We hire out handling equipment to cement, feed and fertiliser depots, and our own fitters keep it running.
We need a driver-operated battery cart carrying an air-assisted manipulator with which one person stacks bags on pallets.

1. Quantity: 200 a year.
2. Bags weigh 25 to 50 kg and are up to 380 mm wide when filled. Rated payload is 100 kg.
3. Standing free on its wheels, it must work out to 2 m from its centre and not tip with 1.25 times the rated payload.
4. At fixed stations it must work out to 4 m with the rated payload. The floor there is concrete, and we may drill it.
5. It must serve a 144 mm pallet standing on the floor and stack to 2 m.
6. The operator guides the load by hand, with no more than 50 N on a level floor.
7. A 50 kg bag must rise at 0.2 m/s or faster.
8. Air is supplied at 7 bar through an ISO 6150 B coupling.
9. Lost air or a burst hose must not let a bag fall. A knocked control must not release a bag in the air. If a bag bursts, the gripper must not rise faster than 0.6 m/s.
10. Travel runs on 48 V with an 800 W drive, to suit our chargers and spares: at least 4 km/h, 4% ramps and half an hour of driving per shift.
11. Ready to travel, it must pass 2.2 m gangways and 3.5 m doors, with the arm secured. Unladen mass is at most 750 kg, for our suspended floors.
12. It works in cement and fertiliser dust.
13. Wearing parts must be standard items that can be changed at the depot with hand tools.

The maker is a general machinery works with cutting, forming, machining, welding and coating, and has outside suppliers for castings, forgings, mouldings, extrusions, gears, heat treatment, hydraulics, pneumatics and electrics.

## Design

## Reach against tipping

The arm is a 2,500 mm boom, a 555 mm head frame and an 1,830 mm lift arm: 4,885 mm when level, and still 4,370 mm with the lift arm at its lowest, 44° down. The wheels stand 800 mm either side of the centre. The load alone tips with 100 × (4.885 − 0.8) = 409 kg m. The cart, about 475 kg, resists with 475 × 0.8 = 380 kg m. Full reach on free wheels is therefore impossible.

| Choice | Option | Result |
|---|---|---|
| Stability | Ballast, arm cut to 4 m | About 325 kg more; total near 950 kg, over 750 |
| | Outriggers, arm cut to 4 m | About 2.3 m apart; blocks a 2.2 m gangway |
| | **Reach stop, plus floor studs at stations** | Chosen |
| Height | Vertical cylinder for the whole lift | 1.86 m stroke; the machine stands over 4 m high |
| | Chain hoist on a jib | Near the floor the bag swings on about 2 m of chain |
| | **Lifting arm with a short hoist** | Chosen; parks low |
| Swing | Spindle alone | 9.2 kN m on 65 mm diameter gives about 350 MPa in S355 |
| | **Spindle with two rollers below** | Chosen |

An M20 reach screw at the elbow runs in a slotted sector and keeps the gripper within 2.37 m of the column. A keyed lock holds the screw in. At stations, four M16 studs pass through sleeves in the chassis, with nuts below to prop it and above to hold it down. The key is issued only then, which a trapped-key interlock must enforce; it also has to keep the nuts on until the screw is locked in again. How one key can answer for four nuts is still to be worked out.

## Lifting from pallet to stack

With the arm down, the open jaw tips stand 515 mm above the floor. A 375 mm hoist on the gripper takes them to 140 mm. With the arm 22° up and the hoist in, they reach 2.47 m open and 2.44 m shut.

| Axis | Needs | Has |
|---|---|---|
| Lift, level | 143 kg × 9.81 × 1.83 m, plus 200 N m for the arm: 2,770 N m | 8,590 N × 0.48 m = 4,120 N m |
| Lift, top | 2,570 N m | 8,590 × 0.396 = 3,400 N m |
| Jaw, shut | 24 N m for a 50 kg bag (estimate) | 3,519 N / 2 × 0.056 m = 99 N m |
| Elbow bearings | 3.8 kN m / 0.17 m = 22 kN | Static rating about 70 kN |
| Roller bearings, at stations | 7 kN each with the arm straight, 9.8 kN with the elbow bent 60° | Static rating 11.6 kN |
| Drive wheels, 4% ramp | 712 kg × 9.81 × 0.06 × 0.191 m = 80 N m | 106 N m |

The lift is a 125 × 570 ISO 15552 cylinder. Outboard of its lugs, the 38.1 × 63.5 × 3 arm tube bends at about 80 MPa in S355.

## Two hinges pushed by hand

Swing and elbow have no motors. At full reach, load and gripper put 143 × 9.81 × 4.885 = 6.9 kN m on the column, and the arm's estimated masses add 2.3. The 228.6 × 4.76 pipe then sees 9.2 kN m / 183,500 mm³ = 50 MPa. The rollers run 382 mm below the middle of the swing bearings and take 24 kN between them, 30° to either side of the boom. With the elbow bent about 60°, the moment is 7.3 kN m along the boom and 3.3 across it, and one roller takes (7.3 / 1.73 + 3.3) / 0.382 = 20 kN on its two bearings. That is 9.8 kN each, 2 kN over the static rating of the front wheels' 6205, so the rollers have 6305 and are 80 mm across. Eccentric pins set them after welding.

With the elbow square to the boom, 3.8 kN m twists the 88.9 × 101.6 × 4 chord: about 57 MPa. The twist also tilts the elbow, which tends to open with an estimated 50 N m. A lined collar resists with 60 N m.

Both hinges use taper roller bearings. Their housings are turned separately and bonded into shells bored in the welded boom, so the precise seats are made on a lathe.

## Keeping hold of the bag

- Every cylinder has a pilot-operated check valve at its port.
- The hoist's supply is limited to 3.5 bar, or 1,539 N. An overload draws it out, which shuts a valve in the lift's supply.
- The line that opens the jaws is blocked while the hoist holds more than 0.5 bar.
- A hydraulic regulator beside the lift cylinder limits its rod to 115 mm/s. At the gripper that is 0.40 to 0.53 m/s, fastest at the top.

## A cart that passes the gangway

The deck is 2,000 × 1,800 mm. A bought 48 V, 800 W transaxle drives the rear wheels; the front pair steers through a bell crank and tie rods. At 1,800 rpm and 28:1, the 382 mm tyres give 4.6 km/h. Four 12 V, 20 Ah batteries hold 960 Wh.

Left hanging, the 43 kg gripper would swing as the cart drives. For travel the hoist lets the open jaws down the last 50 mm to the deck. A lashing strap, kept round the column, is then drawn through a hole in each jaw and hooked into a hole in the deck on either side.

## Pieces for 200 machines a year

This volume suits stock sections, flat blanks and general tooling rather than dedicated dies.

| Family | Material | Process and what it asks |
|---|---|---|
| Chassis, column pipe | S235; rails, column beams, rear tubes and saddle beam S355 | Sawn tube and laser-cut plate, MIG welded; straight cuts and simple notches |
| Boom, head frame, lift arm | Mostly S355 | As above; pin holes reamed after welding |
| Yokes; hood, jaws, covers | S355; S235 | Laser-cut and bent; one inside radius per piece |
| Bearing housings, spindle | S355 | Turned; spindle seat ground |
| Wheel hubs, swivel housing | C45 | Turned and drilled |
| Most pins, rollers, hanger | 42CrMo4 | Turned; elbow pin's seat ground |
| Handle | S235 tube | Bent at one 45 mm radius |
| Hub cap | Acetal | Turned |

Most steelwork is painted, with fits masked. Cylinders, valves, bearings, bushes, wheels, saddle, strap and electrics are bought.

## Hoses, assembly and service

Air passes a filter-regulator and lockable shut-off on the column, then a receiver and dump valve. It rises inside the column, leaves by a rotary union and is clipped along the boom and arm. Slack loops allow for hoist and swivel. Motor, throttle and switch cables run under the deck.

Weld, bore and paint first. Then fit the drive axle, steering and batteries; bolt down the column with eight M20; lower the boom over the spindle; pin on the head frame, arm and cylinder; hang the bench-built gripper; lay and test the hoses. Head-and-circlip pins release the arm and lift cylinder. Lip seals and sealed bearings protect the swing, elbow and rollers from dust; the front wheels' 6205, listed without seals, must become 6205-2RS.

## Check against the brief

The model below still lacks the key interlock, hanger valve, hoist regulator, slower arm regulator and sealed front wheel bearings asked for here; all five hold up its release.

| Need | Verdict |
|---|---|
| 200 a year | Met by the processes chosen |
| 100 kg payload | Not shown for the hoist: its 1,539 N is under a tenth above 143 × 9.81 = 1,403 N; the limiter's setting must be worked out with seal drag |
| 380 mm bag | Met for entry, 434 mm between open tips; grip to be tested |
| 2 m free-standing | Met: 2.1 m at the buffer with the arm lowest |
| 1.25 tipping factor | To be tested; estimated to tip at 157 kg |
| 4 m with 100 kg | Reach and bearing load met by calculation: 4.37 m at the lowest, and at most 9.8 kN on roller bearings rated at 11.6; floor studs not shown: one may be pulled with 6.4 kN, and its hold in the depot's concrete has to be worked out; safe release of the reach screw missed, as nothing yet ties its key to the studs |
| Pallet and 2 m stack | Met: 140 mm to 2.44 m |
| 50 N by hand | To be tested; the elbow's collar alone asks 25 to 32 N |
| 0.2 m/s with 50 kg | To be tested; estimate 0.23 |
| 7 bar, ISO 6150 B | Met: the plug is fitted, and the lift asks 5.3 bar at most |
| Lost air, burst hose | To be tested; if the release valve's pressure hose bursts, the gripper sinks at about 10 mm/s and the jaws' opening line is unblocked, so the hanger valve must block it then too |
| No release in the air | Missed with the hoist fully out: the jaws can then open. A valve in the hanger must block their opening line while a bag's weight hangs there; its spring has to be worked out, and it must fit within the hanger's present length, as the parked jaws, when open, clear the 465 mm high deck by only 50 mm |
| Burst bag, 0.6 m/s | Missed by the hoist, which has no regulator: relieved of 490 N, the 43 kg gripper passes 0.6 m/s in about 20 mm. The arm alone keeps to 0.53 by geometry. The hoist needs a regulator too, whose size and place have to be worked out, and the arm's must be set slower, so that together they stay below 0.6 and each still lifts 50 kg at 0.2 |
| 48 V, 800 W, 4 km/h, 4% | Met by calculation |
| Half an hour's driving | Met nominally: 960 Wh / 800 W = 1.2 h |
| 2.2 m gangway, 3.5 m door | Met: 1.89 m with the open jaws turned to their widest, 3.15 m over the hose |
| Arm secured | Met only with the air shut off and vented at the column: swing and elbow by a pin each, the gripper by its strap to the deck. Otherwise the drive's key lets in air, which draws the elbow's pin back |
| 750 kg | Met on estimate, 633 kg; above my 550 kg design figure |
| Dust | Missed at the front wheels until their bearings are sealed; the rest to be tested |
| Standard wearing parts | Bearings, bushes, seals and pneumatics are standard; changing them with hand tools is to be tested, as bushes and bearing cups are pressed in |

These weak spots stay open. The jaws cannot pick a bag off the bare floor: the buyer must say if any lie there. The parked elbow's axis stands 1.46 m beyond the deck: we need the depots' tightest turns. The deck sheets weigh 134 kg together: a thinner gauge is to be worked out.

design.py (build123d, millimetres) builds the pieces and their assembly, and ends with product, the parts list, where each made piece names the folder of its shop programs. Its other words: bodies: what moves as one, the first standing still; joins: how the copies of a body hold; joints: a tree, each at 0 in the pose drawn; stops: copies that meet at the end of a range; loops: pins that close a linkage; followers: pushed along until they touch; rolls: how it runs on the floor; cables: drawn only; order: each copy with the way it comes from, and how far; show: about six seconds of the product at work; along: threaded on before the wire is fixed; carries: the load of its use; yearly: how many are made in a year; spec: the ratings, loads, sizes and flows of such a product; drives: what moves each axis; tools: tool points with their payload. Part 1 of 6:

FILE: design.py
"""Air-assisted bag-palletizing manipulator on a battery cart: a folding jib, a lift arm and a clamshell gripper."""

import math

from build123d import *


# ---- Stock: plate gauges, box tubes (width, height, wall) and round tubes (diameter, wall)
THIN, HOOD_T, DECK_T, JAW_T, LIGHT, PLATE, HEAVY, FOOT_T = 1.9, 3.42, 4.76, 4.76, 6.35, 9.53, 12.7, 15.88
EDGE = (38.1, 38.1, 2.5)
RAIL = (50.8, 76.2, 3)
COLUMN_BEAM = (50.8, 101.6, 4)
AXLE = (50.8, 50.8, 4)
SADDLE_BEAM = (63.5, 38.1, 3)
CHORD = (88.9, 101.6, 4)  # as wide as the elbow's shell, for the arm twists it
BRACE = (44.45, 44.45, 3)
DROP = (101.6, 76.2, 5)
POST = (63.5, 63.5, 4)
FRAME = (38.1, 50.8, 3)
ARM = (38.1, 63.5, 3)
COLUMN = (228.6, 4.76)
HUB_TUBE, ELBOW_TUBE = (127, 7.94), (88.9, 6.35)  # the two shells as sawn; a boring bar sizes them in the welded boom
HUB_SHELL, ELBOW_SHELL = (HUB_TUBE[0], 6.28), (ELBOW_TUBE[0], 4.7)  # as bored; the boom is too long for the mill, so its bearing housings slide into these
HEAD_TUBE = (44.45, 6.35)
STEERING_SHAFT = (25.4, 4)
STEM = (38.1, 2)
HANDLE = (22.225, 2)
CROSS_BAR = (15.875, 1.5)
SEAT_TUBE = (31.75, 3)
SEAT_POST = (25.4, 2)
LINK_TUBE = (19.05, 4.4)
JAW_HUB = (28.575, 3.5)
ANCHOR_SLEEVE = (25.4, 4)  # takes an M16 stud
SLIP = 0.1  # room for a piece that is slid into a hole and welded
RUN = 0.04  # a pin is this much under its hole
FLOAT = 1  # end play in a welded or bent fork
PLAY = 0.25  # a pin is this much under a hole that is finished before welding
SEAT, NIP = 0.01, 0.02  # a bearing's shaft is ground this much over size (k5) or under it (g6); its housing this much under (N7)
BREAK = 0.5  # lead-in of bores and shaft ends
EDGE_BREAK = 0.5  # ground on the open edges of pieces that are too large to tumble
CLEAR = {3: 3.4, 4: 4.5, 6: 6.6, 8: 9, 10: 11, 12: 13.5, 20: 22}
PITCH = {3: 0.5, 4: 0.7, 5: 0.8, 6: 1, 8: 1.25, 10: 1.5, 12: 1.75, 16: 2, 20: 2.5, 27: 2, 60: 2}
FINE = 1.5  # pitch of the fine threads
RELIEF = {FINE: (2.3, 3.15), 2: (3, 4.15)}  # DIN 76, by pitch: under the diameter, width
SHEET_SCREW, SHEET_PILOT = 4.2, 3.3
CROSS_HOLE = 8.2  # for an M8 bolt through a tube

# ---- Bought parts
BALL_BEARING, ROLLER_BEARING = (25, 52, 15, 33.6, 44), (25, 62, 17, 36.6, 52)  # 6205, 6305: bore, outside, width, inner ring, outer ring's land
SWING_BEARING = (65, 100, 23, 23, 17.5, 26)  # 32013: bore, outside, width, cone, cup, rollers
ELBOW_BEARING = (40, 68, 19, 19, 14.5, 22)  # 32008
THRUST_BEARING = (20, 35, 10)  # 51104
SWING_SEAL, ELBOW_SEAL = (80, 100, 10), (50, 68, 8)
SWING_NUT, ELBOW_NUT, STUB_NUT = (60, 80, 13.2), (30, 44, 10.9), (20, 32, 9.6)  # GUK: thread, outside, height
LOCK_NUT = {8: 9.2, 12: 14.4, 20: 24}  # ISO 7040: height over the nylon ring
RIVET_NUT = {5: (7, 10, 1, 14.5, 5.5), 6: (9, 13, 1.5, 14, 6.5), 8: (11, 16, 1.5, 19, 8)}  # hole, head, its thickness, shank, thread's length
BUSH_16, BUSH_20, BUSH_25 = (16, 22, 16, 28, 3), (20, 26, 20, 32, 3), (25, 32, 25, 39, 3.5)  # bore, outside, length, flange, its thickness
BUSH_INCH = (25.5, 32, 25, 39, 3.5)
CIRCLIP = {16: (15.2, 1, 1.3, 3.7), 20: (19, 1.2, 1.3, 4), 25: (23.9, 1.2, 1.3, 4.4)}  # DIN 471: groove, ring, groove's width, lug
STEERING_EYE = (12, 16, 12, 32, 22.23, 54)  # rod ends: bore, ball width, eye width, eye, ball, reach
HANGER_EYE = (16, 21, 15, 38, 28.58, 64)
HEXAGON = {6: (10, 4, 5.2), 8: (13, 5.3, 6.8), 10: (16, 6.4, 8.4), 12: (18, 7.5, 10.8), 16: (24, 10, 14.8), 20: (30, 12.5, 18), 27: (41, 17, 23.8)}  # across flats, head, nut
WASHER_10, WASHER_12, WASHER_20 = (10.5, 20, 2), (13, 24, 2.5), (21, 37, 3)
G18, G38, G12, G34 = (9.73, 0.907), (16.66, 1.337), (20.96, 1.814), (26.44, 1.814)  # ISO 228 pipe threads
HOSE, MAIN_HOSE, HOSE_BUNDLE, LOOM = 8, 10, 18.4, 12
ELBOW_PORT, UNION_PORT, HOLDING_PITCH = (28, 16), (44, 32), 17  # reach and height of their push-in ports
PLUNGER, PLUNGER_PIN, PLUNGER_KNOB = (20, 33, 22, 10), (12, 12), (33, 32)  # index plunger: thread, its length, hexagon, its height; pin, its travel
AIR_PLUNGER, PLUNGER_PISTON, TEE_H = (30, 42, 18), (22, 8, 24), 14  # the elbow's is worked by air: its barrel's width, length and port; its piston's diameter, length and place
LOCK_HOLE = 12.5  # width of the slot that a plunger's pin drops into

# ---- Chassis
DECK_L, DECK_W, DECK_TOP = 2000, 1800, 465
FRAME_TOP = DECK_TOP - DECK_T
FRAME_UNDER = FRAME_TOP - EDGE[1]
RAIL_UNDER = FRAME_UNDER - RAIL[1]
RAIL_Y, RAIL_L = 600, 1855
CROSS_X = (-650, -330, 330, 650)
BEAM_X, DOUBLER_L, DOUBLER_WINDOWS = 225, 500, (90, 86)  # the windows' diameter and their circle's radius
TRUSS_X, TRUSS_UNDER, TRUSS_END = (-545, -45, 455), 150, 26
TRUSS_POST_L = RAIL_UNDER - TRUSS_UNDER - EDGE[1]
ANCHOR_INSET, ANCHOR_SLEEVE_L = 55, 48  # four floor studs prop the chassis and hold it down when the arm is to unfold
ANCHORS_X = (TRUSS_X[0] + ANCHOR_INSET, TRUSS_X[-1] - ANCHOR_INSET)
FRONT_X, REAR_X, TRACK = 820, -900, 1600
PAD, PAD_HOLES, PAD_RISE = (120, 80), (90, 50), 35  # the transaxle's mounting pads
MOTOR_AT, GEARCASE = (135, 50), 90
HOSE_HOLE = 50
LASHING_HOLE, LASHINGS = 25, ((270, 520), (930, 735))  # the gripper's strap is hooked in on either side of the parked jaws
STRAP, STRAP_Z = (25, 4), 950  # its width, and the thickness of its turns round the column

# ---- Wheels and steering
TYRE_D, TYRE_W, BEAD_D, RIM_D, RIM_W = 382, 80, 253, 268, 56
AXLE_Z = TYRE_D / 2
WHEEL_PCD, WHEEL_PILOT, DISC_IN, DISC_OUT = 114.3, 62, -3, 2
WHEEL_BOLTS = [(sx * WHEEL_PCD / math.sqrt(8), sy * WHEEL_PCD / math.sqrt(8)) for sx in (-1, 1) for sy in (-1, 1)]
HUB_IN, HUB_OUT, HUB_D, HUB_FLANGE = -50, 10, 66, (138, 10)  # from the tyre's middle plane
HUB_BEARINGS = (-48, -13)
KINGPIN_Y, AXLE_END = 690, 26
KINGPIN_BOSS = (37.9, 70)
YOKE_W, YOKE_WEB, YOKE_R = 60, 55, 19
YOKE_IN = KINGPIN_BOSS[1] / 2 + BUSH_20[4] + FLOAT / 2
SCRUB = TRACK / 2 - KINGPIN_Y
STEER_ARM, DRAG_ARM, ACKERMANN, TIE_Y, ARM_END_R = 130, 150, 38, 24, 17
PITMAN_ARM = 110  # shorter than the crank's arm, so that the steering is geared down
LOCK, STOP_R, STOP_PIN = 35, 80, (19.05, 36)  # steering lock each way, and the pins that end it
STOP_ANGLE = LOCK + math.degrees(math.asin((AXLE[0] + STOP_PIN[0]) / 2 / STOP_R))
STOPS = [(-STOP_R * math.sin(math.radians(STOP_ANGLE)), s * STOP_R * math.cos(math.radians(STOP_ANGLE))) for s in (-1, 1)]
CRANK_EYES = [(0, -DRAG_ARM), (-STEER_ARM, -TIE_Y), (-STEER_ARM, TIE_Y)]
CRANK_Z = AXLE_Z + YOKE_IN
EYE_LIFT = WASHER_12[2] + STEERING_EYE[1] / 2
TIE_Z, DRAG_Z = CRANK_Z - EYE_LIFT, CRANK_Z + PLATE + EYE_LIFT
PITMAN_Z = DRAG_Z + EYE_LIFT
EYE_TO_TUBE, LINK_THREAD = 32, 28
STEER_X = -DECK_L / 2 + EDGE[0] / 2
TIE_L = KINGPIN_Y - ACKERMANN - TIE_Y - 2 * EYE_TO_TUBE
DRAG_SPAN = Vector(FRONT_X - STEER_X, PITMAN_ARM - DRAG_ARM)
DRAG_L, DRAG_SLANT = DRAG_SPAN.length - 2 * EYE_TO_TUBE, math.degrees(math.atan2(DRAG_SPAN.Y, DRAG_SPAN.X))
HEAD_TUBE_Z, HEAD_TUBE_TOP = PITMAN_Z + PLATE + BUSH_INCH[4] + FLOAT, 790
STEER_GUSSET = (128, 315)
SHAFT_Z, SHAFT_TOP = PITMAN_Z - 6, 890
COLLAR_D, COLLAR_Z, COLLAR_TOP, LEVER_Z = 47.625, HEAD_TUBE_TOP + BUSH_INCH[4], 900, 815
BAR_Z, BAR_L, STEM_TOP, GRIP_L = 1200, 630, 1222, 115
CONSOLE_D, CONSOLE_H, CONSOLE_W, CONSOLE_TOP = 68, 62, 130, 1210
SWITCH_D, SWITCH_Y = 22, 41  # stop button and key switch stand on top, clear of stem and bar
SADDLE_X, SADDLE_Z, SADDLE_BEAM_X = -1450, 700, (-1505, -620)
SEAT_TUBE_Z, SEAT_TUBE_TOP, SEAT_POST_Z = 378, 545, 420
SEAT_BOLT_Z, SADDLE_CLAMP = 455, (32, 34, 6)  # the clamp's outside, its depth and its roof
LOOM_CLIPS = (-700, -920)
SEAT_HOLES = [SEAT_BOLT_Z - SEAT_POST_Z + 30 * k for k in range(3)]  # three heights
SADDLE_ROWS = [(-138, 24, 52, 84), (-128, 62, 38, 100), (-105, 95, 24, 112), (-70, 112, 16, 116), (-30, 106, 16, 112), (15, 76, 22, 108),
               (60, 50, 32, 108), (105, 39, 36, 107), (140, 30, 40, 98), (158, 11, 54, 78)]  # x, half width, underside, top

# ---- Battery box and supply
BOX_X, BOX_L, BOX_FRONT, BOX_UNDER, COVER_LIP = -315, 346, -880, 178, 30
BOX_BACK = -RAIL_Y - RAIL[0] / 2
BOX_H = FRAME_UNDER - BOX_UNDER
TUB_W = BOX_BACK - THIN - BOX_FRONT - 4
TUB_Y = BOX_BACK - THIN - TUB_W / 2
THIN_R = 2
COVER_SCREW_Y, COVER_SCREW_Z, COVER_TAB = BOX_FRONT + 20, (40, 175), (60, 45)  # the cover is pulled off by its tab
TAB_R, TAB_RELIEF, TAB_ROOT, COVER_H = 5, 3, BOX_L / 2 - THIN_R - 1, BOX_H - 1
BATTERY, BATTERY_Y, BATTERY_PITCH, POLE = (76, 181, 170), -775, 76.5, (20, 72)
HOLD_DOWN_X, BATTERY_FRAME = 162, (337, 199)
FOAM, FOAM_GAP = 3, 2  # foam tape, and the gap that it fills: it takes up the batteries' scatter
BATTERY_ROW = 3 * BATTERY_PITCH + BATTERY[0]
BATTERY_WINDOW = (BATTERY_ROW + 2 * FOAM_GAP, BATTERY[1] + 2 * FOAM_GAP, 4)
CONTROLLER, CONTACTOR, BREAKER = (150, 80, 40), (50, 56, 44), (36, 70, 44)
CONTROLLER_AT, CONTACTOR_AT, BREAKER_AT = (-65, 62), (70, 72), (132, 72)  # on the box's back, from the middle of its lower edge
CABLE_HOLES, GROMMET_HOLE = ((-109, 145), (-70, 145), (70, 145)), 20  # the motor's cable, the tiller's loom and the dump valve's lead
CONTROLLER_PLUGS = {"minus": (-62, 30, 5), "motor": (-44, 33, 10), "brake": (-14, 26, 3), "throttle": (-5, 33, 4), "reverse": (4, 26, 3), "coil": (46, 12, 3), "plus": (62, 30, 5)}  # x, depth, lead
CONTACTOR_PLUGS = {"out": (-16, 32, 5), "in": (16, 32, 5), "coil minus": (-11, 14, 3), "coil plus": (11, 14, 3), "valve": (20, 14, 4)}
BREAKER_PLUGS, PLUG_H = {"out": (-11, 32, 5), "in": (11, 32, 5), "control": (-11, 14, 3), "charge": (11, 14, 3)}, 8
BREAKER_KNOBS, KNOB_HOLE = (-16, 16), 16  # its fuse cap and its button look out through the box's back
EAR = 8  # screw holes beyond each case
SOCKET_D, SOCKET_Y, SOCKET_Z = 16, -730, 210
RECEIVER_D, RECEIVER_L, RECEIVER_Y, RECEIVER_DROP, RECEIVER_HOLES = 180, 450, 300, 100, 220
RECEIVER_X, RECEIVER_PORTS, RECEIVER_BOSS = (CROSS_X[2] + CROSS_X[3]) / 2, (-110, -60), 12
DUMP_L, DUMP_COIL = 50, (53, 28)  # the dump valve's body; the end and the height of its coil

# ---- Column
FOOT, FOOT_BOLT = 400, (165, 100)
FOOT_WINDOW = 190  # inside the pipe
FOOT_BOLTS = [(sx * a, sy * b) for a, b in (FOOT_BOLT, FOOT_BOLT[::-1]) for sx in (-1, 1) for sy in (-1, 1)]
GUSSET = (80, 260)
PIPE_Z, SEAM_Z, COLUMN_TOP = DECK_TOP + FOOT_T, 2225, 2570
HEAD_WALL, SPIGOT, TRACK_D, TRACK_H = 12.7, 10, 228, 85
DISC_D, DISC_T, SPINDLE_SHANK, SPINDLE_BORE = 210, 25, 76, 25
WELD_GROOVE, RIM_GROOVE = 8, 4  # the disc is bevelled round the spindle on both faces, and at its rim
SPINDLE_SHOULDER, SPINDLE_FILLET = 73, 1.5  # under the lower cone
AIR_ANGLE, AIR_Z, AIR_HOLES, AIR_ENTRY_Z = 118, 1350, 110, 1200  # service unit behind the column

# ---- Boom
SWING, BOOM_L, BOOM_TOP = -10, 2500, 2726
CHORD_Z = BOOM_TOP - CHORD[1] / 2
BOOM_HUB, HUB_COLLAR, HUB_Z, HUB_TOP = (114.1, 88.9), (120.65, 6), 2575, 2732  # outside and bore; the collar that the shell stands on
HUB_SHELL_L, NIPPLE_HOLE = 149, 14
SWING_LOW, SWING_HIGH = 2591, 2706  # the backs of the two cones
SPINDLE_TOP, UNION_THREAD = 2722, 18
SWING_SEATS = (SWING_LOW + SWING_BEARING[2] - HUB_Z, HUB_TOP - SWING_HIGH + SWING_BEARING[2])
CAP_D, CAP_H, CAP_SEAT, UNION_D = 70, 12, 8, 36
CAP_FLANGE, CAP_SCREW_R, CAP_THREAD = 3, 53.6, 7
CAP_SCREWS = [(CAP_SCREW_R * math.cos(math.radians(a)), CAP_SCREW_R * math.sin(math.radians(a))) for a in (60, 180, 300)]
O_RING, O_GROOVE = 2.5, (40, 3.15, 3)  # cord; the groove's floor, width and height: 20% squeeze
TORQUE_PIN_X, TORQUE_HOLE = UNION_D / 2 + 8, (5.5, 14)
DROP_X, DROP_Z, DROP_CAP = 208, 2218, (90, 116)
ROLLER_D, ROLLER_W, ROLLER_ANGLE, ROLLER_Z, ROLLER_LUG_R = 80, 54, 30, 2266, 27  # so wide that the wheel hubs' spacer fits between the bearings
ROLLER_R = (TRACK_D + ROLLER_D) / 2
ROLLERS = [(ROLLER_R * math.cos(math.radians(ROLLER_ANGLE)), s * ROLLER_R * math.sin(math.radians(ROLLER_ANGLE))) for s in (-1, 1)]
ROLLER_PIN, ECCENTRIC = (33, 28, 16), 2.5  # head, its length, thread; turning the pin moves the roller this far in or out
ROLLER_HOLES = [(x - ECCENTRIC * abs(y) / ROLLER_R, y + math.copysign(ECCENTRIC * x / ROLLER_R, y)) for x, y in ROLLERS]
ROLLER_WASHER, TOMMY_HOLE, TOMMY_INSET = 3.5, 8, 8
ROLLER_STACK = ROLLER_W + 2 * ROLLER_WASHER
ROLLER_PLATE_Z, LOCK_PLATE_Z = ROLLER_Z - ROLLER_STACK / 2 - HEAVY, ROLLER_Z + ROLLER_STACK / 2 + FLOAT
SWING_LOCK_ANGLE, SWING_LOCK_Z, LOCK_LUG_R = 48, 2334, 18  # the travel lock stands behind the drop post
SWING_LOCK_GAP, SWING_LOCK_SLOT = 4, 22.5  # its body stands off by more than the rollers' setting, and its upright slot takes up 5 either way in height
SWING_LOCK_R = COLUMN[0] / 2 + SWING_LOCK_GAP + PLUNGER[1]
BRACE_X, BRACE_Z, BRACE_ANGLE = DROP_X + DROP[1] / 2, 2283, 8
BRACE_L = (BOOM_L - BRACE_X) / math.cos(math.radians(BRACE_ANGLE))
HOUSING, HOUSING_COLLAR, HOUSING_Z, HOUSING_TOP = (79.2, 60.325), (88.9, 5), 2550, 2750  # outside and bore; the collar that lies on the shell
SHELL_TOP = HOUSING_TOP - HOUSING_COLLAR[1]
ELBOW_INSET, ELBOW_RING = 10, 12  # cone's back inside the housing; the seal's running ring
ELBOW_SEAT = ELBOW_INSET + ELBOW_BEARING[2]
ELBOW_LOCK_AT, REACH_SCREW_AT = (76, 118), (120, 149)  # radius and angle about the elbow, behind the chord
ELBOW_LOCK_GAP, ELBOW_LOCK_SLOT = 1, 15.5  # its body under the sector, and the length of its radial slot
STOP_PLATE_R, STOP_PLATE_END = 56, 23
REACH_SCREW, REACH_DOG = (20, 20, 30, 26), (16.5, 40)  # thread, its length, head, its height; dog point
REACH_LOCK, REACH_PIN, KEY_PLUG = (16, 10, 19, 26), (TOMMY_HOLE - 0.4, 10), 13  # its push lock: thread, its length, body, its length; pin, its travel; the key's plug
KEY_LUG_R, KEY_LUG_X = 14, REACH_SCREW[2] / 2 + 2 + PLATE
BUFFER, BUFFER_X = (40, 40), BOOM_L - 460
BUFFER_Y = CHORD[0] / 2 + RIVET_NUT[8][2]
BOOM_CLIPS = (480, 1350, 2200)

# ---- Head frame: x runs from the elbow toward the lift arm
FOLD = 164
SLEEVE_D, LOW_SLEEVE_Z, HIGH_SLEEVE_TOP, ELBOW_STUB, ELBOW_WASHER = 57.15, 2447, 2833, 7, (50.8, 4)
ELBOW_JOURNAL, ELBOW_SHANK, FORK_PLAY = 47, ELBOW_BEARING[0] - SEAT, 2  # the lower sleeve floats on the journal, so the nut alone sets the bearings
LOW_RING_Z, HIGH_SLEEVE_Z = HOUSING_Z + ELBOW_INSET - ELBOW_RING, HOUSING_TOP - ELBOW_INSET + ELBOW_RING
LOW_SLEEVE_TOP = LOW_RING_Z - FORK_PLAY
REACH_ANGLE = 58  # the reach screw ends the elbow's travel this far from the boom
UNFOLD = FOLD + REACH_ANGLE - 180
SECTOR_Z, SECTOR_R, SECTOR_HUB, SECTOR_SLOT = HIGH_SLEEVE_Z + 1, 146, 40, 19
REACH_BUFFER, REACH_BUFFER_Z, BUFFER_GIVE = (25, 20), 17, 2  # on the sector; it meets the dog point this many degrees before the slot ends
REACH_BUFFER_ANGLE = REACH_SCREW_AT[1] + FOLD - UNFOLD + BUFFER_GIVE
# The elbow's brake, a lined collar on the lower sleeve: it holds about 60 N m against opening and 20 against folding
BRAKE_ANGLE, BRAKE_Z, BRAKE_BOLT_R = 120, LOW_SLEEVE_TOP - FOOT_T - 1, 56
LINING, BOND, BRAKE_RING, BRAKE_SLIT, BRAKE_EAR, BRAKE_LUG = 3, 0.2, 8, 14, (10, 68), (24, 60)  # ear: thickness, reach; lug: width, height
BRAKE_SPRING = (20, 10.4, 32, 24)  # ISO 10243 die spring: outside, bore, free length, fitted length
PIVOT_GRIP = POST[0] + 2 * PLATE
POST_X, POST_Z, POST_TOP, POST_CAP = 455, 2465, 3058, 76
LOW_RAIL_Z, HIGH_RAIL_Z = 2497, 2800
STRUT_Z, STRUT_ANGLE = 3020, 30  # where its middle meets the post; sawn at the saw's steepest mitre
STRUT_L = (STRUT_Z - HIGH_RAIL_Z - FRAME[1] / 2) / math.sin(math.radians(STRUT_ANGLE))
PIVOT, PIVOT_LUG_R = (555, 3020), 30
ANCHOR, ANCHOR_LUG_R = (532, 2500), 26
ANCHOR_GAP = POST[0] + 2 * HOOD_T  # pads make room for the cylinder's eye
ANCHOR_GRIP = ANCHOR_GAP + 2 * PLATE
LUG_LAP, SET_SCREW_Z = 48, 12
BUFFER_R = math.hypot(BOOM_L - BUFFER_X - BUFFER[0] / 2, BUFFER_Y + BUFFER[1])
FOLD_STOP = 180 - math.degrees(math.asin((BUFFER_Y + BUFFER[1]) / BUFFER_R) + math.asin(POST[0] / 2 / BUFFER_R))

# ---- Lift arm and its cylinder
ARM_L, ARM_DROOP, LIFT = 1830, 44, 66
ARM_TAIL, ARM_SHORT = 38, 48  # tube behind the pivot, and short of the tip's pin
ARM_BOSS = (44.45, POST[0] - 2 * BUSH_25[4] - FLOAT)
LUG_X, LUG_DROP, LUG_R, LUG_BASE = 1210, 65, 23, 150
CHEEK_L, CHEEK_H, CHEEK_R = 120, 50, 22
ARM_CLIPS = (580, 1060, 1680)
ARM_GRIP = ARM[0] + 2 * LIGHT
# ISO 15552 cylinders: bore, cap's width, cap's length, body, screw square, screw, collar, collar's length, rod, rod's shoulder, rod thread, its length
LIFT_CYLINDER, LIFT_STROKE = (125, 136, 50, 730, 110, 12, 60, 46, 32, 65, 27, 54), 570
HOIST_CYLINDER, HOIST_STROKE = (80, 93, 43, 503, 72, 10, 45, 0, 20, 12), 375
HOIST_RODS, HOIST_FLANGE, HOIST_TURN = (-19, 19), 16, -45  # its twin rods keep the gripper from turning on the piston
LIMITER = (22, 22)  # on the hoist's port: across flats, length
RESTRICTOR = (27, 20)  # on the lift cylinder's G1/2 port, ISO 228: across flats, length
OVERLOAD_X, OVERLOAD_BODY, OVERLOAD_NECK, OVERLOAD_PORTS = -61, (26, 32, 50), (12, 24), (-36, -14)  # the plunger valve behind the hoist; in and out
OVERLOAD_PLUNGER, OVERLOAD_TRAVEL = (6, 9, -12, 4), (-2, 4)  # stem, collar, its place and length; from where the striker holds it
# ISO 21287 cylinder inside the hood: bore, width, body, its end walls, screw square, screw, rod, rod's shoulder, rod thread, its length
GRIP_CYLINDER, GRIP_STROKE, GRIP_PORT = (80, 95.5, 104, 17, 72, 10, 20, 17, 16, 28), 50, 10.5
DOUBLE_CHECK, DOUBLE_CHECK_TAIL, DOUBLE_CHECK_PORTS = (32, 36, 26), 8, ((12, 9), (12, -9))  # it ends above the barrel's foot
PISTON, REAR_COLLAR, TIE_STUD = 40, 4, 14
MOUNT_L, MOUNT_T, MOUNT_W, MOUNT_PIN = 50, 20, 69.2, 25  # ISO 15552 MP4 rear eye, 70 -0.5/-1.2 wide
ROD_BOSS, ROD_SOCKET, ROD_ENGAGED = (38.1, ARM[0] - 2 * BUSH_16[4] - FLOAT), (34.925, 45), 24  # the rod's welded eye
ROD_SOCKET_START = 13  # from the boss's axis: the horns of its notch end in lands 3.5 wide, which the weld fills up to
# The hydraulic speed regulator behind the lift cylinder: body, its length, nose thread, its length, rod, rod thread, its length
DAMPER, DAMPER_X, DAMPER_STROKE = (40, 700, 27, 26, 14, 12, 34), -90, 580
DAMPER_EAR, DAMPER_ARM_R = 27, (26, 20)  # the plate round its nose; the arm round the piston rod and round its own rod
LUG_AT = (PIVOT[0] + LUG_X * math.cos(math.radians(ARM_DROOP)) - LUG_DROP * math.sin(math.radians(ARM_DROOP)),
          PIVOT[1] - LUG_X * math.sin(math.radians(ARM_DROOP)) - LUG_DROP * math.cos(math.radians(ARM_DROOP)))
CYLINDER_DROOP = math.degrees(math.atan2(ANCHOR[1] - LUG_AT[1], LUG_AT[0] - ANCHOR[0]))
LIFT_EYE_Z = LIFT_CYLINDER[9] + LIFT_CYLINDER[11] - ROD_ENGAGED + ROD_SOCKET[1]
DAMPER_ARM_Z = LIFT_EYE_Z - ROD_SOCKET[1] - FOOT_T
ROD_OUT = math.dist(LUG_AT, ANCHOR) - MOUNT_L - LIFT_CYLINDER[3] - LIFT_EYE_Z

# ---- Hanger and gripper: z = 0 is the hood's top, the jaws open along x
HANG, GRIPPER_TURN = 844, -18
HANGER_L, HANGER_HEAD, HANGER_THREAD = 264, (32, 8), 40
SWIVEL_FLANGE, SWIVEL_CONE, SWIVEL_H, SWIVEL_FLOAT = (100, 10), (62, 52), 46, 5  # its inside
SWIVEL_SCREWS, SWIVEL_PIN, SWIVEL_PEG = 56.5, (8, 60, 55), (6, 24, 12, 20.5)  # cross pin: diameter, length, height; peg: diameter, length, depth, radius
SWIVEL_STOP = 180 - math.degrees(math.asin((SWIVEL_PIN[0] + SWIVEL_PEG[0]) / 2 / SWIVEL_PEG[3]))
SEAT_D = 160
SWIVEL_Z = LIGHT + HOIST_CYLINDER[3] + HOIST_CYLINDER[9] + HOIST_FLANGE
HOOD_L, HOOD_TOP, HOOD_EAVE, HOOD_SKIRT, HOOD_R = 380, 112, (165, -126), (170, -205), 4
HOOD_IN = HOOD_L / 2 - HOOD_T
HOOD_LINE = [HOOD_EAVE, (HOOD_TOP, 0), (-HOOD_TOP, 0), (-HOOD_EAVE[0], HOOD_EAVE[1])]
SLOT_W, SLOT_L, SLOT_R, LINK_Y = 52, 100, 4, 95
SLOT_Y = LINK_Y + PLATE / 2
HOOD_BEAM, HOOD_HOLES = (103, 18, 72), ((70, 100), (70, 135))  # the beam's reach, and its half width at the ends and the middle; holes for two hoses
JAW_PIVOT, JAW_SHAFT, SHAFT_THREAD = (80, -160), 15.875, 20
JAW_TIP, JAW_KNEE, JAW_SHOULDER, JAW_R = (142, -230), (159, -133), (96, -36), 5  # from the pivot
JAW_ROOT = math.atan2(JAW_SHOULDER[1], JAW_SHOULDER[0]) - math.asin(JAW_T / 2 / math.hypot(*JAW_SHOULDER))
JAW_L, JAW_NECK, JAW_HOLE, JAW_PITCH = 540, 354, 42, 104
JAW_ROWS = (42, 52)  # below and above the knee; the lower row stands clear of the bend
JAW_HUB_L = 2 * (HOOD_IN - BUSH_16[4]) - FLOAT
JAW_PIN = (50, 36)  # the link has a lever of 56 on the shut jaw
LINK_PIN, LINK_R = (10, 10, 8, 13), 13  # ISO 7379 shoulder screw: shoulder, its length, thread, its length
CROSSHEAD_X, CROSSHEAD_W, CROSSHEAD_ARM = 105, 50, 36
CROSSHEAD_Z, CROSSHEAD_PAD = -45, 48
LINK_TOP, LINK_FOOT = (CROSSHEAD_X, CROSSHEAD_Z + FOOT_T / 2), (JAW_PIVOT[0] + JAW_PIN[0], JAW_PIVOT[1] + JAW_PIN[1])
LINK_L = math.dist(LINK_TOP, LINK_FOOT)
LINK_ANGLE = math.degrees(math.atan2(LINK_FOOT[1] - LINK_TOP[1], LINK_FOOT[0] - LINK_TOP[0]))
GUIDE, GUIDE_Z, GUIDE_L = 12.7, -105, 85
GUARD_W, GUARD_LIP, GUARD_LUG_X, GUARD_LUG_L = 150, 22, 50, 20  # it lies between the jaws' cylinder and the bag, flush with the hood's ends
GUARD_SCREWS = [(sx * GUARD_LUG_X, sy * (HOOD_IN - GUIDE / 2)) for sx in (-1, 1) for sy in (-1, 1)]
HANDLE_X, HANDLE_Z, HANDLE_R, CROSS_BAR_Z = (-80, -290), (-78, 185), 45, 15
HANDLE_Y, CROSS_BAR_X = (HOOD_L + HANDLE[0]) / 2, HANDLE_X[1] + CROSS_BAR[0] / 2
VALVE_PLATE, VALVE_PLATE_Z, VALVE_Y, VALVE_Z = (186, 160), -49, 68, -5  # plate and levers end 50 under the handle's top bar, for a gloved hand
VALVE, VALVE_SCREWS, VALVE_PIVOT, VALVE_THROW = (28, 40, 80), ((-14, 30), (14, 50)), 70, 15
AIR_STOP_Z, RELEASE, RELEASE_Z, RELEASE_SCREWS, RELEASE_BUTTON = 70, (76, 26), -33, (-32, 32), 12
VALVE_HOLES = [*[(s * VALVE_Y + y, VALVE_Z + z) for s in (1, -1) for y, z in VALVE_SCREWS], *[(y, RELEASE_Z) for y in RELEASE_SCREWS]]
VALVE_PORTS, SPOUT = (12, 38, 62), 16  # push-in ports on a valve's face, and how far they stand out


def on_root(along, above):
    """A point of the jaw's section, measured along its root panel from the pivot."""
    return along * math.cos(JAW_ROOT) - above * math.sin(JAW_ROOT), along * math.sin(JAW_ROOT) + above * math.cos(JAW_ROOT)


def polar(radius, angle):
    return radius * math.cos(math.radians(angle)), radius * math.sin(math.radians(angle))


def tiller_angle(crank):
    """How far the tiller is turned when the bell crank is turned that far."""
    eye = Vector(FRONT_X - STEER_X, 0) + Vector(*polar(DRAG_ARM, crank - 90))
    return 90 + math.degrees(math.atan2(eye.Y, eye.X) - math.acos((PITMAN_ARM**2 + eye.length**2 - DRAG_SPAN.length**2) / (2 * PITMAN_ARM * eye.length)))


JAW_LINE = [JAW_TIP, JAW_KNEE, JAW_SHOULDER, on_root(JAW_HUB[0] / 2, JAW_T / 2)]
YOKE_LINE = [(-YOKE_W / 2, -YOKE_IN - PLATE), (YOKE_WEB, -YOKE_IN - PLATE), (YOKE_WEB, YOKE_IN + PLATE), (-YOKE_W / 2, YOKE_IN + PLATE)]
TUB_LINE = [(-BOX_L / 2, BOX_H), (-BOX_L / 2, 0), (BOX_L / 2, 0), (BOX_L / 2, BOX_H)]
COVER_LINE = [(-BOX_L / 2 - THIN, COVER_LIP), (-BOX_L / 2 - THIN, 0), (BOX_L / 2 + THIN, 0), (BOX_L / 2 + THIN, COVER_LIP)]
GUARD_LINE = [(-GUARD_W / 2, GUARD_LIP), (-GUARD_W / 2, 0), (GUARD_W / 2, 0), (GUARD_W / 2, GUARD_LIP)]
CONSOLE_LINE = [(CONSOLE_D, -CONSOLE_H), (CONSOLE_D, 0), (0, 0), (0, -CONSOLE_H)]
CASE_SCREWS = [(x + dx, z + dz) for (x, z), dx, dz in ((CONTROLLER_AT, -CONTROLLER[0] / 2 - EAR, 0), (CONTROLLER_AT, CONTROLLER[0] / 2 + EAR, 0),
                                                       (CONTACTOR_AT, 0, -CONTACTOR[1] / 2 - EAR), (CONTACTOR_AT, 0, CONTACTOR[1] / 2 + EAR),
                                                       (BREAKER_AT, 0, -BREAKER[1] / 2 - EAR), (BREAKER_AT, 0, BREAKER[1] / 2 + EAR))]
HOIST_SCREWS = [polar(HOIST_CYLINDER[4] / math.sqrt(2), HOIST_TURN + 45 + 90 * k) for k in range(4)]
CLIP_SCREW_Y, CLIP_Y, CLIP_LIFT = -7, 11, RIVET_NUT[5][2]  # a clip's screw and its eye, beside the tube's middle

UP, DOWN = (Align.CENTER, Align.CENTER, Align.MIN), (Align.CENTER, Align.CENTER, Align.MAX)
CUT = Mode.SUBTRACT
UPRIGHT, ACROSS, FLIP, SIDEWAYS, FORWARD = Rot(0, -90, 0), Rot(0, 0, 90), Rot(180, 0, 0), Rot(90, 0, 0), Rot(0, 90, 0)


# ======== Sketches that several pieces share

def box_section(size, x=0):
    """A box tube's section across X."""
    w, h, wall = size
    with BuildSketch(Plane.YZ.offset(x)) as section:
        RectangleRounded(w, h, 2 * wall)
        RectangleRounded(w - 2 * wall, h - 2 * wall, wall, mode=CUT)
    return section.sketch


def round_section(size, plane=Plane.XY):
    d, wall = size
    with BuildSketch(plane) as section:
        Circle(d / 2)
        Circle(d / 2 - wall, mode=CUT)
    return section.sketch


def turned_section(*corners):
    """Half of a round piece about Z: corners (diameter, z), or (diameter, z, chamfer)."""
    spots = [Vector(c[0] / 2, c[1]) for c in corners]
    points = []
    for k, (corner, spot) in enumerate(zip(corners, spots)):
        neighbours = (spots[k - 1], spots[(k + 1) % len(spots)])
        points += [spot + (other - spot).normalized() * corner[2] for other in neighbours] if len(corner) > 2 else [spot]
    with BuildSketch(Plane.XZ) as section:
        with BuildLine():
            Polyline(*points, close=True)
        make_face()
    return section.sketch


def ring_section(bore, outside, length, edge=BREAK):
    return turned_section((bore, 0, edge), (outside, 0, edge), (outside, length, edge), (bore, length, edge))


def threaded_end(d, shoulder, length, pitch=FINE):
    """Corners of a fine thread beyond a shoulder, with its DIN 76 relief."""
    under, width = RELIEF[pitch]
    return (d - under, shoulder), (d - under, shoulder + width), (d, shoulder + width), (d, shoulder + length, 0.8 * pitch)


def seated_section(outside, bore, seat, length, low, high):
    """A housing with a bearing seat in each end."""
    seat -= NIP
    return turned_section((seat, 0, 1), (outside, 0, 1), (outside, length, 1), (seat, length, 1), (seat, length - high), (bore, length - high), (bore, low), (seat, low))


def bent_section(line, thickness, radius):
    """Bent sheet in the XZ plane; line is its outer face, and turns left at every bend."""
    outer = [Vector(*p) for p in line]
    inward = [(b - a).normalized().rotate(Axis.Z, 90) for a, b in zip(outer, outer[1:])]
    inner = [p + (m + n) * (thickness / (1 + m.dot(n))) for p, m, n in zip(outer, inward[:1] + inward, inward + inward[-1:])]
    with BuildSketch(Plane.XZ) as section:
        with BuildLine():
            FilletPolyline(*outer, radius=radius + thickness)
            FilletPolyline(*inner, radius=radius)
            Line(outer[0], inner[0])
            Line(outer[-1], inner[-1])
        make_face()
    return section.sketch


def panel(start, end):
    """The outer face of bent sheet between two corners: x runs from start to end, y along the bends."""
    way = Vector(end[0] - start[0], 0, end[1] - start[1]).normalized()
    return Plane((start[0], 0, start[1]), x_dir=way, z_dir=(-way.Z, 0, way.X))


def rounded_outline(*corners):
    """A plate's outline: corners (x, y, radius)."""
    with BuildSketch() as outline:
        with BuildLine():
            Polyline(*[c[:2] for c in corners], close=True)
        make_face()
        for x, y, radius in corners:
            if radius:
                fillet(outline.vertices().sort_by_distance((x, y, 0))[0], radius)
    return outline.sketch


def lug_outline(centre, radius, *corners):
    """A plate with one round end: its corners run counter-clockwise, and tangents join the last and the first to the round."""
    middle = Vector(*centre)
    touches = []
    for corner, side in ((corners[-1], 1), (corners[0], -1)):
        away = Vector(*corner) - middle
        touches.append(middle + away.normalized().rotate(Axis.Z, side * math.degrees(math.acos(radius / away.length))) * radius)
    with BuildSketch() as outline:
        with BuildLine():
            Polyline(touches[1], *corners, touches[0])
            TangentArc(touches[0], touches[1], tangent=touches[0] - Vector(*corners[-1]))
        make_face()
    return outline.sketch


def rims(plate):
    """The outline of a flat piece, on both of its faces."""
    return ShapeList(edge for face in plate.faces().filter_by(Plane.XY) for edge in face.outer_wire().edges())


def cut_edges(sheet, thickness):
    """Where the cut faces of bent sheet meet its two skins."""
    across = sheet.edges().filter_by(lambda edge: abs(edge.length - thickness) < 0.01)
    return ShapeList(edge for face in sheet.faces() if any(e in across for e in face.edges()) for edge in face.edges() if edge not in across)


def bored(d):
    """The stock hole saw that lets this diameter in."""
    return math.ceil(2 * d) / 2


def cope(notch, width):
    """How far from a round piece's axis a tube of this width is sawn before it is notched."""
    return math.floor(math.sqrt(notch**2 - width**2) / 2) - 1


def box_tube(size, length):
    with BuildPart() as tube:
        extrude(box_section(size), amount=length)
    return tube.part


def open_post(size, length):
    """A box tube whose foot, at x = 0, stays open."""
    with BuildPart() as tube:
        extrude(box_section(size), amount=length)
        chamfer(tube.edges().group_by(Axis.X)[0], EDGE_BREAK)
    return tube.part


def gusset(base, height, thickness):
    with BuildPart() as plate:
        extrude(rounded_outline((8, 0, 0), (base, 0, 0), (base, 10, 5), (8, height, 3), (0, height, 0), (0, 8, 0)), amount=thickness, dir=(0, 0, 1))
    return plate.part


def headed_pin(d, grip):
    """It slides in by hand: the head bears on z = 0, and the circlip's groove starts just past the grip."""
    groove, _, width, _ = CIRCLIP[d]
    shank, start = d - RUN, grip + FLOAT / 2
    with BuildPart() as pin:
        revolve(turned_section((0, -5), (d + 6, -5, 1), (d + 6, 0), (shank, 0), (shank, start), (groove, start), (groove, start + width),
                               (shank, start + width), (shank, start + 5, 1), (0, start + 5)), Axis.Z)
    return pin.part


def spacer(bore, outside, length):
    with BuildPart() as ring:
        revolve(ring_section(bore + SLIP, outside, length, 0.3), Axis.Z)
    return ring.part


def cartridge(size, collar, seat, length, low, high):
    """A housing with a cup's seat in each end, finished on the lathe and bonded into its welded shell."""
    (outside, bore), (rim, thick), seat = size, collar, seat - NIP
    with BuildPart() as housing:
        revolve(turned_section((seat, 0, 1), (rim, 0, 1), (rim, thick), (outside, thick), (outside, length, 1), (seat, length, 1), (seat, length - high), (bore, length - high),
                               (bore, low), (seat, low)), Axis.Z)
        with Locations(Pos(0, 0, length / 2) * SIDEWAYS):
            Cylinder(3, outside, align=DOWN, mode=CUT)  # M6 grease nipple
    return housing.part


def bearing_shell(size, length, nipple_z):
    with BuildPart() as tube:
        extrude(round_section(size), amount=length)
        with Locations(Pos(0, 0, nipple_z) * SIDEWAYS):
            Cylinder(NIPPLE_HOLE / 2, size[0], align=DOWN, mode=CUT)
    return tube.part


def link_tube(length):
    with BuildPart() as tube:
        extrude(round_section(LINK_TUBE), amount=length)
        with Locations(Location(), Pos(0, 0, length) * FLIP):
            Cylinder(STEERING_EYE[0] / 2, LINK_THREAD, align=UP, mode=CUT)
    return tube.part


# ======== Chassis

def make_deck_sheet():
    """Half of the deck: the laser's table is narrower than the whole."""
    with BuildPart() as sheet:
        with BuildSketch():
            Rectangle(DECK_L, DECK_W / 2, align=(Align.CENTER, Align.MIN))
            with Locations((-DECK_L / 2, 0)):
                RectangleRounded(EDGE[0] + HEAD_TUBE[0] + 1, HEAD_TUBE[0] + 1, 10, mode=CUT)  # round the head tube
            Circle(HOSE_HOLE / 2, mode=CUT)
            with Locations(*[p for p in FOOT_BOLTS if p[1] > 0]):
                Circle(CLEAR[20] / 2, mode=CUT)
            with Locations(*LASHINGS):
                Circle(LASHING_HOLE / 2, mode=CUT)
        extrude(amount=DECK_T)
        ends, sides = rims(sheet).group_by(Axis.X), rims(sheet).group_by(Axis.Y)
        holes = sheet.edges().filter_by(GeomType.CIRCLE).filter_by(lambda edge: abs(edge.radius - LASHING_HOLE / 2) < 0.01)
        chamfer(ends[0] + ends[-1] + sides[-1] + holes, EDGE_BREAK)  # the fourth edge is the seam between the halves
    return sheet.part


def make_front_tube():
    return box_tube(EDGE, DECK_W)


def make_rear_tube():
    start = cope(HEAD_TUBE[0], EDGE[0])
    with BuildPart() as tube:
        extrude(box_section(EDGE, start), amount=DECK_W / 2 - start)
        Cylinder(HEAD_TUBE[0] / 2, EDGE[1], mode=CUT)
    return tube.part


def make_side_tube():
    return box_tube(EDGE, DECK_L - 2 * EDGE[0])


def make_cross_tube():
    with BuildPart() as tube:
        extrude(box_section(EDGE), amount=DECK_W / 2 - EDGE[0], both=True)
        with Locations((RECEIVER_Y, 0, -EDGE[1] / 2)):
            with GridLocations(RECEIVER_HOLES, 0, 2, 1):
                Cylinder(RIVET_NUT[6][0] / 2, EDGE[2], align=UP, mode=CUT)  # rivet nuts for the air receiver
    return tube.part


def make_rail():
    return box_tube(RAIL, RAIL_L)


def make_column_beam():
    return box_tube(COLUMN_BEAM, 2 * RAIL_Y - RAIL[0])


def make_doubler():
    with BuildPart() as plate:
        with BuildSketch():
            RectangleRounded(DOUBLER_L - 16, FOOT, 10)
            Circle(HOSE_HOLE / 2, mode=CUT)
            with PolarLocations(DOUBLER_WINDOWS[1], 4, start_angle=45):
                Circle(DOUBLER_WINDOWS[0] / 2, mode=CUT)
            with Locations(*FOOT_BOLTS):
                Circle(CLEAR[20] / 2, mode=CUT)
        extrude(amount=HEAVY)
        windows = plate.edges().filter_by(GeomType.CIRCLE).group_by(SortBy.RADIUS)[-1].group_by(Axis.Z)[0]  # the deck covers their upper edges
        chamfer(rims(plate) + windows, EDGE_BREAK)
    return plate.part


def make_truss_post():
    return box_tube(EDGE, TRUSS_POST_L)


def make_truss_chord():
    with BuildPart() as tube:
        extrude(box_section(EDGE, TRUSS_X[0] - TRUSS_END), amount=TRUSS_X[-1] - TRUSS_X[0] + 2 * TRUSS_END)
        with Locations(*[(x, 0) for x in ANCHORS_X]):
            Cylinder(bored(ANCHOR_SLEEVE[0]) / 2, EDGE[1], mode=CUT)
    return tube.part


def make_anchor_sleeve():
    """A floor stud passes through it, with a nut below that props the chassis and one above that holds it down."""
    with BuildPart() as tube:
        extrude(round_section(ANCHOR_SLEEVE), amount=ANCHOR_SLEEVE_L / 2, both=True)
    return tube.part


def make_front_leg():
    return box_tube(AXLE, RAIL_UNDER - AXLE_Z - AXLE[1] / 2)


def make_rear_leg():
    return box_tube(AXLE, RAIL_UNDER - AXLE_Z - PAD_RISE - HEAVY)


def make_axle_pad():
    with BuildPart() as plate:
        with BuildSketch():
            RectangleRounded(*PAD, 8)
            with GridLocations(*PAD_HOLES, 2, 2):
                Circle(5, mode=CUT)  # M10
            Circle(6, mode=CUT)  # drains the leg
        extrude(amount=HEAVY)
    return plate.part


def make_axle_beam():
    with BuildPart() as tube:
        extrude(box_section(AXLE), amount=KINGPIN_Y + AXLE_END, both=True)
        with GridLocations(KINGPIN_Y, 0, 3, 1):
            Cylinder(bored(KINGPIN_BOSS[0]) / 2, AXLE[1], mode=CUT)
    return tube.part


def make_kingpin_boss():
    with BuildPart() as boss:
        revolve(ring_section(BUSH_20[1], *KINGPIN_BOSS), Axis.Z)
    return boss.part


def make_saddle_beam():
    with BuildPart() as tube:
        extrude(box_section(SADDLE_BEAM, SADDLE_BEAM_X[0] - STEER_X), amount=SADDLE_BEAM_X[1] - SADDLE_BEAM_X[0])
        Cylinder(bored(HEAD_TUBE[0]) / 2, SADDLE_BEAM[1], mode=CUT)
        with Locations((SADDLE_X - STEER_X, 0)):
            Cylinder(bored(SEAT_TUBE[0]) / 2, SADDLE_BEAM[1], mode=CUT)
        with Locations(*[Pos(x - STEER_X, SADDLE_BEAM[0] / 2, CLIP_SCREW_Y) * SIDEWAYS for x in LOOM_CLIPS]):
            Cylinder(RIVET_NUT[5][0] / 2, SADDLE_BEAM[2], align=UP, mode=CUT)
    return tube.part


def make_seat_tube():
    with BuildPart() as tube:
        extrude(round_section(SEAT_TUBE), amount=SEAT_TUBE_TOP - SEAT_TUBE_Z)
        with Locations(Pos(0, 0, SEAT_BOLT_Z - SEAT_TUBE_Z) * SIDEWAYS):
            Cylinder(CROSS_HOLE / 2, SEAT_TUBE[0], mode=CUT)
    return tube.part


def make_seat_post():
    with BuildPart() as tube:
        extrude(round_section(SEAT_POST), amount=SADDLE_Z - SEAT_POST_Z)
        with Locations(*[Pos(0, 0, z) * SIDEWAYS for z in SEAT_HOLES]):
            Cylinder(CROSS_HOLE / 2, SEAT_POST[0], mode=CUT)
    return tube.part


def make_head_tube():
    length = HEAD_TUBE_TOP - HEAD_TUBE_Z
    with BuildPart() as tube:
        extrude(round_section(HEAD_TUBE), amount=length)
        with Locations(Location(), Pos(0, 0, length) * FLIP):
            Cylinder(BUSH_INCH[1] / 2, BUSH_INCH[2], align=UP, mode=CUT)
    return tube.part


def make_steering_gusset():
    blank = gusset(*STEER_GUSSET, LIGHT)
    with BuildPart() as plate:
        add(blank)
        chamfer(rims(plate), EDGE_BREAK)
    return plate.part


# ======== Battery box

def make_box_tub(broken=True):
    with BuildPart() as tub:
        extrude(bent_section(TUB_LINE, THIN, THIN_R), amount=TUB_W / 2, both=True)
        if broken:
            chamfer(cut_edges(tub, THIN).filter_by_position(Axis.Y, -TUB_W, TUB_W / 4), EDGE_BREAK)  # its mouth and its two top edges; its back is welded
        with Locations(*[Pos(0, COVER_SCREW_Y - TUB_Y, z) * FORWARD for z in COVER_SCREW_Z]):
            Cylinder(SHEET_PILOT / 2, BOX_L, mode=CUT)
        with Locations(Pos(-BOX_L / 2, SOCKET_Y - TUB_Y, SOCKET_Z) * FORWARD):
            Cylinder(SOCKET_D / 2 + SLIP, THIN, align=UP, mode=CUT)
        with Locations(*[(s * HOLD_DOWN_X, BATTERY_Y - TUB_Y) for s in (-1, 1)]):
            Cylinder(CLEAR[6] / 2, THIN, align=UP, mode=CUT)
    return tub.part


def make_box_back():
    with BuildPart() as plate:
        with BuildSketch():
            add(rounded_outline((-BOX_L / 2, 0, THIN + THIN_R), (BOX_L / 2, 0, THIN + THIN_R), (BOX_L / 2, BOX_H - 12, 2), (-BOX_L / 2, BOX_H - 12, 2)))
            with Locations(*CASE_SCREWS):
                Circle(SHEET_PILOT / 2, mode=CUT)
            with Locations(*CABLE_HOLES):
                Circle(GROMMET_HOLE / 2, mode=CUT)
            with Locations(*[(BREAKER_AT[0], BREAKER_AT[1] + y) for y in BREAKER_KNOBS]):
                Circle(KNOB_HOLE / 2, mode=CUT)
        extrude(amount=THIN)
    return plate.part

def make_box_cover(broken=True):
    half, flat, (reach, height) = COVER_H / 2, TAB_ROOT, COVER_TAB
    with BuildPart() as cover:
        extrude(bent_section(COVER_LINE, THIN, THIN_R), amount=half, both=True)
        with Locations((flat, -half, 0)):
            Box(reach, height + TAB_RELIEF, COVER_LIP, align=Align.MIN, mode=CUT)  # the lip ends under the tab
        if broken:
            chamfer([e for e in cut_edges(cover, THIN) if abs(e.center().X - flat) > 0.01], EDGE_BREAK)  # all but the tab's root
        with BuildPart() as tab:
            extrude(rounded_outline((flat, -half, 0), (flat + reach, -half, TAB_R), (flat + reach, height - half, TAB_R), (flat, height - half, 0)), amount=THIN, dir=(0, 0, 1))
            if broken:
                chamfer(rims(tab).sort_by(Axis.X)[2:], EDGE_BREAK)
        with Locations(*[Pos(0, BOX_H / 2 - z, COVER_SCREW_Y - BOX_FRONT) * FORWARD for z in COVER_SCREW_Z]):
            Cylinder(2.4, BOX_L + 2 * THIN, mode=CUT)
    return cover.part


def make_battery_frame():
    with BuildPart() as frame:
        with BuildSketch():
            RectangleRounded(*BATTERY_FRAME, 4)
            RectangleRounded(*BATTERY_WINDOW, mode=CUT)
            with GridLocations(2 * HOLD_DOWN_X, 0, 2, 1):
                Circle(CLEAR[6] / 2, mode=CUT)
        extrude(amount=HOOD_T)
    return frame.part


def make_hold_down():
    with BuildPart() as bar:
        with BuildSketch():
            RectangleRounded(2 * HOLD_DOWN_X + 15, 30, 4)
            with GridLocations(2 * HOLD_DOWN_X, 0, 2, 1):
                Circle(3, mode=CUT)  # M6
        extrude(amount=LIGHT)
    return bar.part


# ======== Steering

def make_yoke():
    with BuildPart() as yoke:
        extrude(bent_section(YOKE_LINE, PLATE, YOKE_R), amount=YOKE_W / 2, both=True)
        fillet(yoke.edges().filter_by(Axis.Z).group_by(Axis.X)[0], YOKE_W / 2 - 5)
        Cylinder(BUSH_20[0] / 2, 4 * YOKE_IN, mode=CUT)
        with Locations(Pos(YOKE_WEB, 0, 0) * FORWARD):
            Cylinder(BALL_BEARING[0] / 2, PLATE, align=DOWN, mode=CUT)
    return yoke.part


def make_stub_axle():
    """z = 0 is the yoke's face."""
    seat, collar = BALL_BEARING[0] - SEAT, SCRUB + HUB_BEARINGS[0] - YOKE_WEB
    end = SCRUB + HUB_BEARINGS[1] + BALL_BEARING[2] - YOKE_WEB - 3.5
    shank = BALL_BEARING[0] - SLIP
    with BuildPart() as axle:
        revolve(turned_section((0, -PLATE + 2), (shank, -PLATE + 2, 1), (shank, 0), (33, 0), (33, collar), (seat, collar), (seat, end, BREAK),
                               *threaded_end(STUB_NUT[0], end, 17), (0, end + 17)), Axis.Z)
    return axle.part


def make_steering_arm():
    with BuildPart() as arm:
        with BuildSketch():
            add(lug_outline((-STEER_ARM, -ACKERMANN), ARM_END_R, (-YOKE_W / 2 - 12, -16), (-YOKE_W / 2, -6), (-YOKE_W / 2, 26), (-YOKE_W / 2 - 14, 26)))
            with Locations((-STEER_ARM, -ACKERMANN)):
                Circle(STEERING_EYE[0] / 2, mode=CUT)
        extrude(amount=PLATE)
    return arm.part


def make_wheel_hub():
    (flange, thick), seat = HUB_FLANGE, BALL_BEARING[1] - NIP
    inner, outer = HUB_BEARINGS[0] + BALL_BEARING[2], HUB_BEARINGS[1]
    with BuildPart() as hub:
        revolve(turned_section((seat, HUB_IN, 1), (HUB_D, HUB_IN, 1), (HUB_D, DISC_IN - thick, 3), (flange, DISC_IN - thick, 1), (flange, DISC_IN, 1), (WHEEL_PILOT - 0.2, DISC_IN),
                               (WHEEL_PILOT - 0.2, HUB_OUT, 1), (seat, HUB_OUT, 1), (seat, outer), (seat - 6, outer), (seat - 6, inner), (seat, inner)), Axis.Z)
        with Locations(*WHEEL_BOLTS):
            Cylinder(5, 4 * thick, mode=CUT)  # M10
    return hub.part


def make_hub_spacer():
    return spacer(BALL_BEARING[0], 31.75, HUB_BEARINGS[1] - HUB_BEARINGS[0] - BALL_BEARING[2])


def make_kingpin():
    return headed_pin(BUSH_20[0], 2 * (YOKE_IN + PLATE))


def make_bell_crank():
    with BuildPart() as crank:
        with BuildSketch() as outline:
            add(lug_outline((0, -DRAG_ARM), ARM_END_R, (26, 0), (18, 22), (-68, 70), (-STEER_ARM - ARM_END_R, TIE_Y + 14), (-STEER_ARM - ARM_END_R, -TIE_Y - 14), (-68, -70)))
            fillet([v for v in outline.vertices() if v.Y > ARM_END_R - DRAG_ARM], 10)
            Circle(BUSH_20[0] / 2, mode=CUT)
            with Locations(*CRANK_EYES):
                Circle(STEERING_EYE[0] / 2, mode=CUT)
            with Locations(*STOPS):
                Circle(STOP_PIN[0] / 2 + 2 * SLIP, mode=CUT)
        extrude(amount=PLATE)
    return crank.part


def make_crank_pin():
    """Its head is welded on top of the bell crank."""
    return headed_pin(BUSH_20[0], PLATE + 2 * YOKE_IN)


def make_stop_pin():
    with BuildPart() as pin:
        Cylinder(STOP_PIN[0] / 2, STOP_PIN[1], align=UP)
    return pin.part


def make_tie_rod():
    return link_tube(TIE_L)


def make_drag_link():
    return link_tube(DRAG_L)


def make_pitman_arm():
    with BuildPart() as arm:
        with BuildSketch():
            add(lug_outline((0, -PITMAN_ARM), ARM_END_R, (25, 0), (-25, 0)))
            Circle(25)
            Circle((STEERING_SHAFT[0] + 2 * SLIP) / 2, mode=CUT)
            with Locations((0, -PITMAN_ARM)):
                Circle(STEERING_EYE[0] / 2, mode=CUT)
        extrude(amount=PLATE)
    return arm.part


def make_steering_shaft():
    with BuildPart() as tube:
        extrude(round_section(STEERING_SHAFT), amount=SHAFT_TOP - SHAFT_Z)
        with Locations(Pos(0, 0, LEVER_Z - SHAFT_Z) * FORWARD):
            Cylinder(CROSS_HOLE / 2, STEERING_SHAFT[0], mode=CUT)
    return tube.part
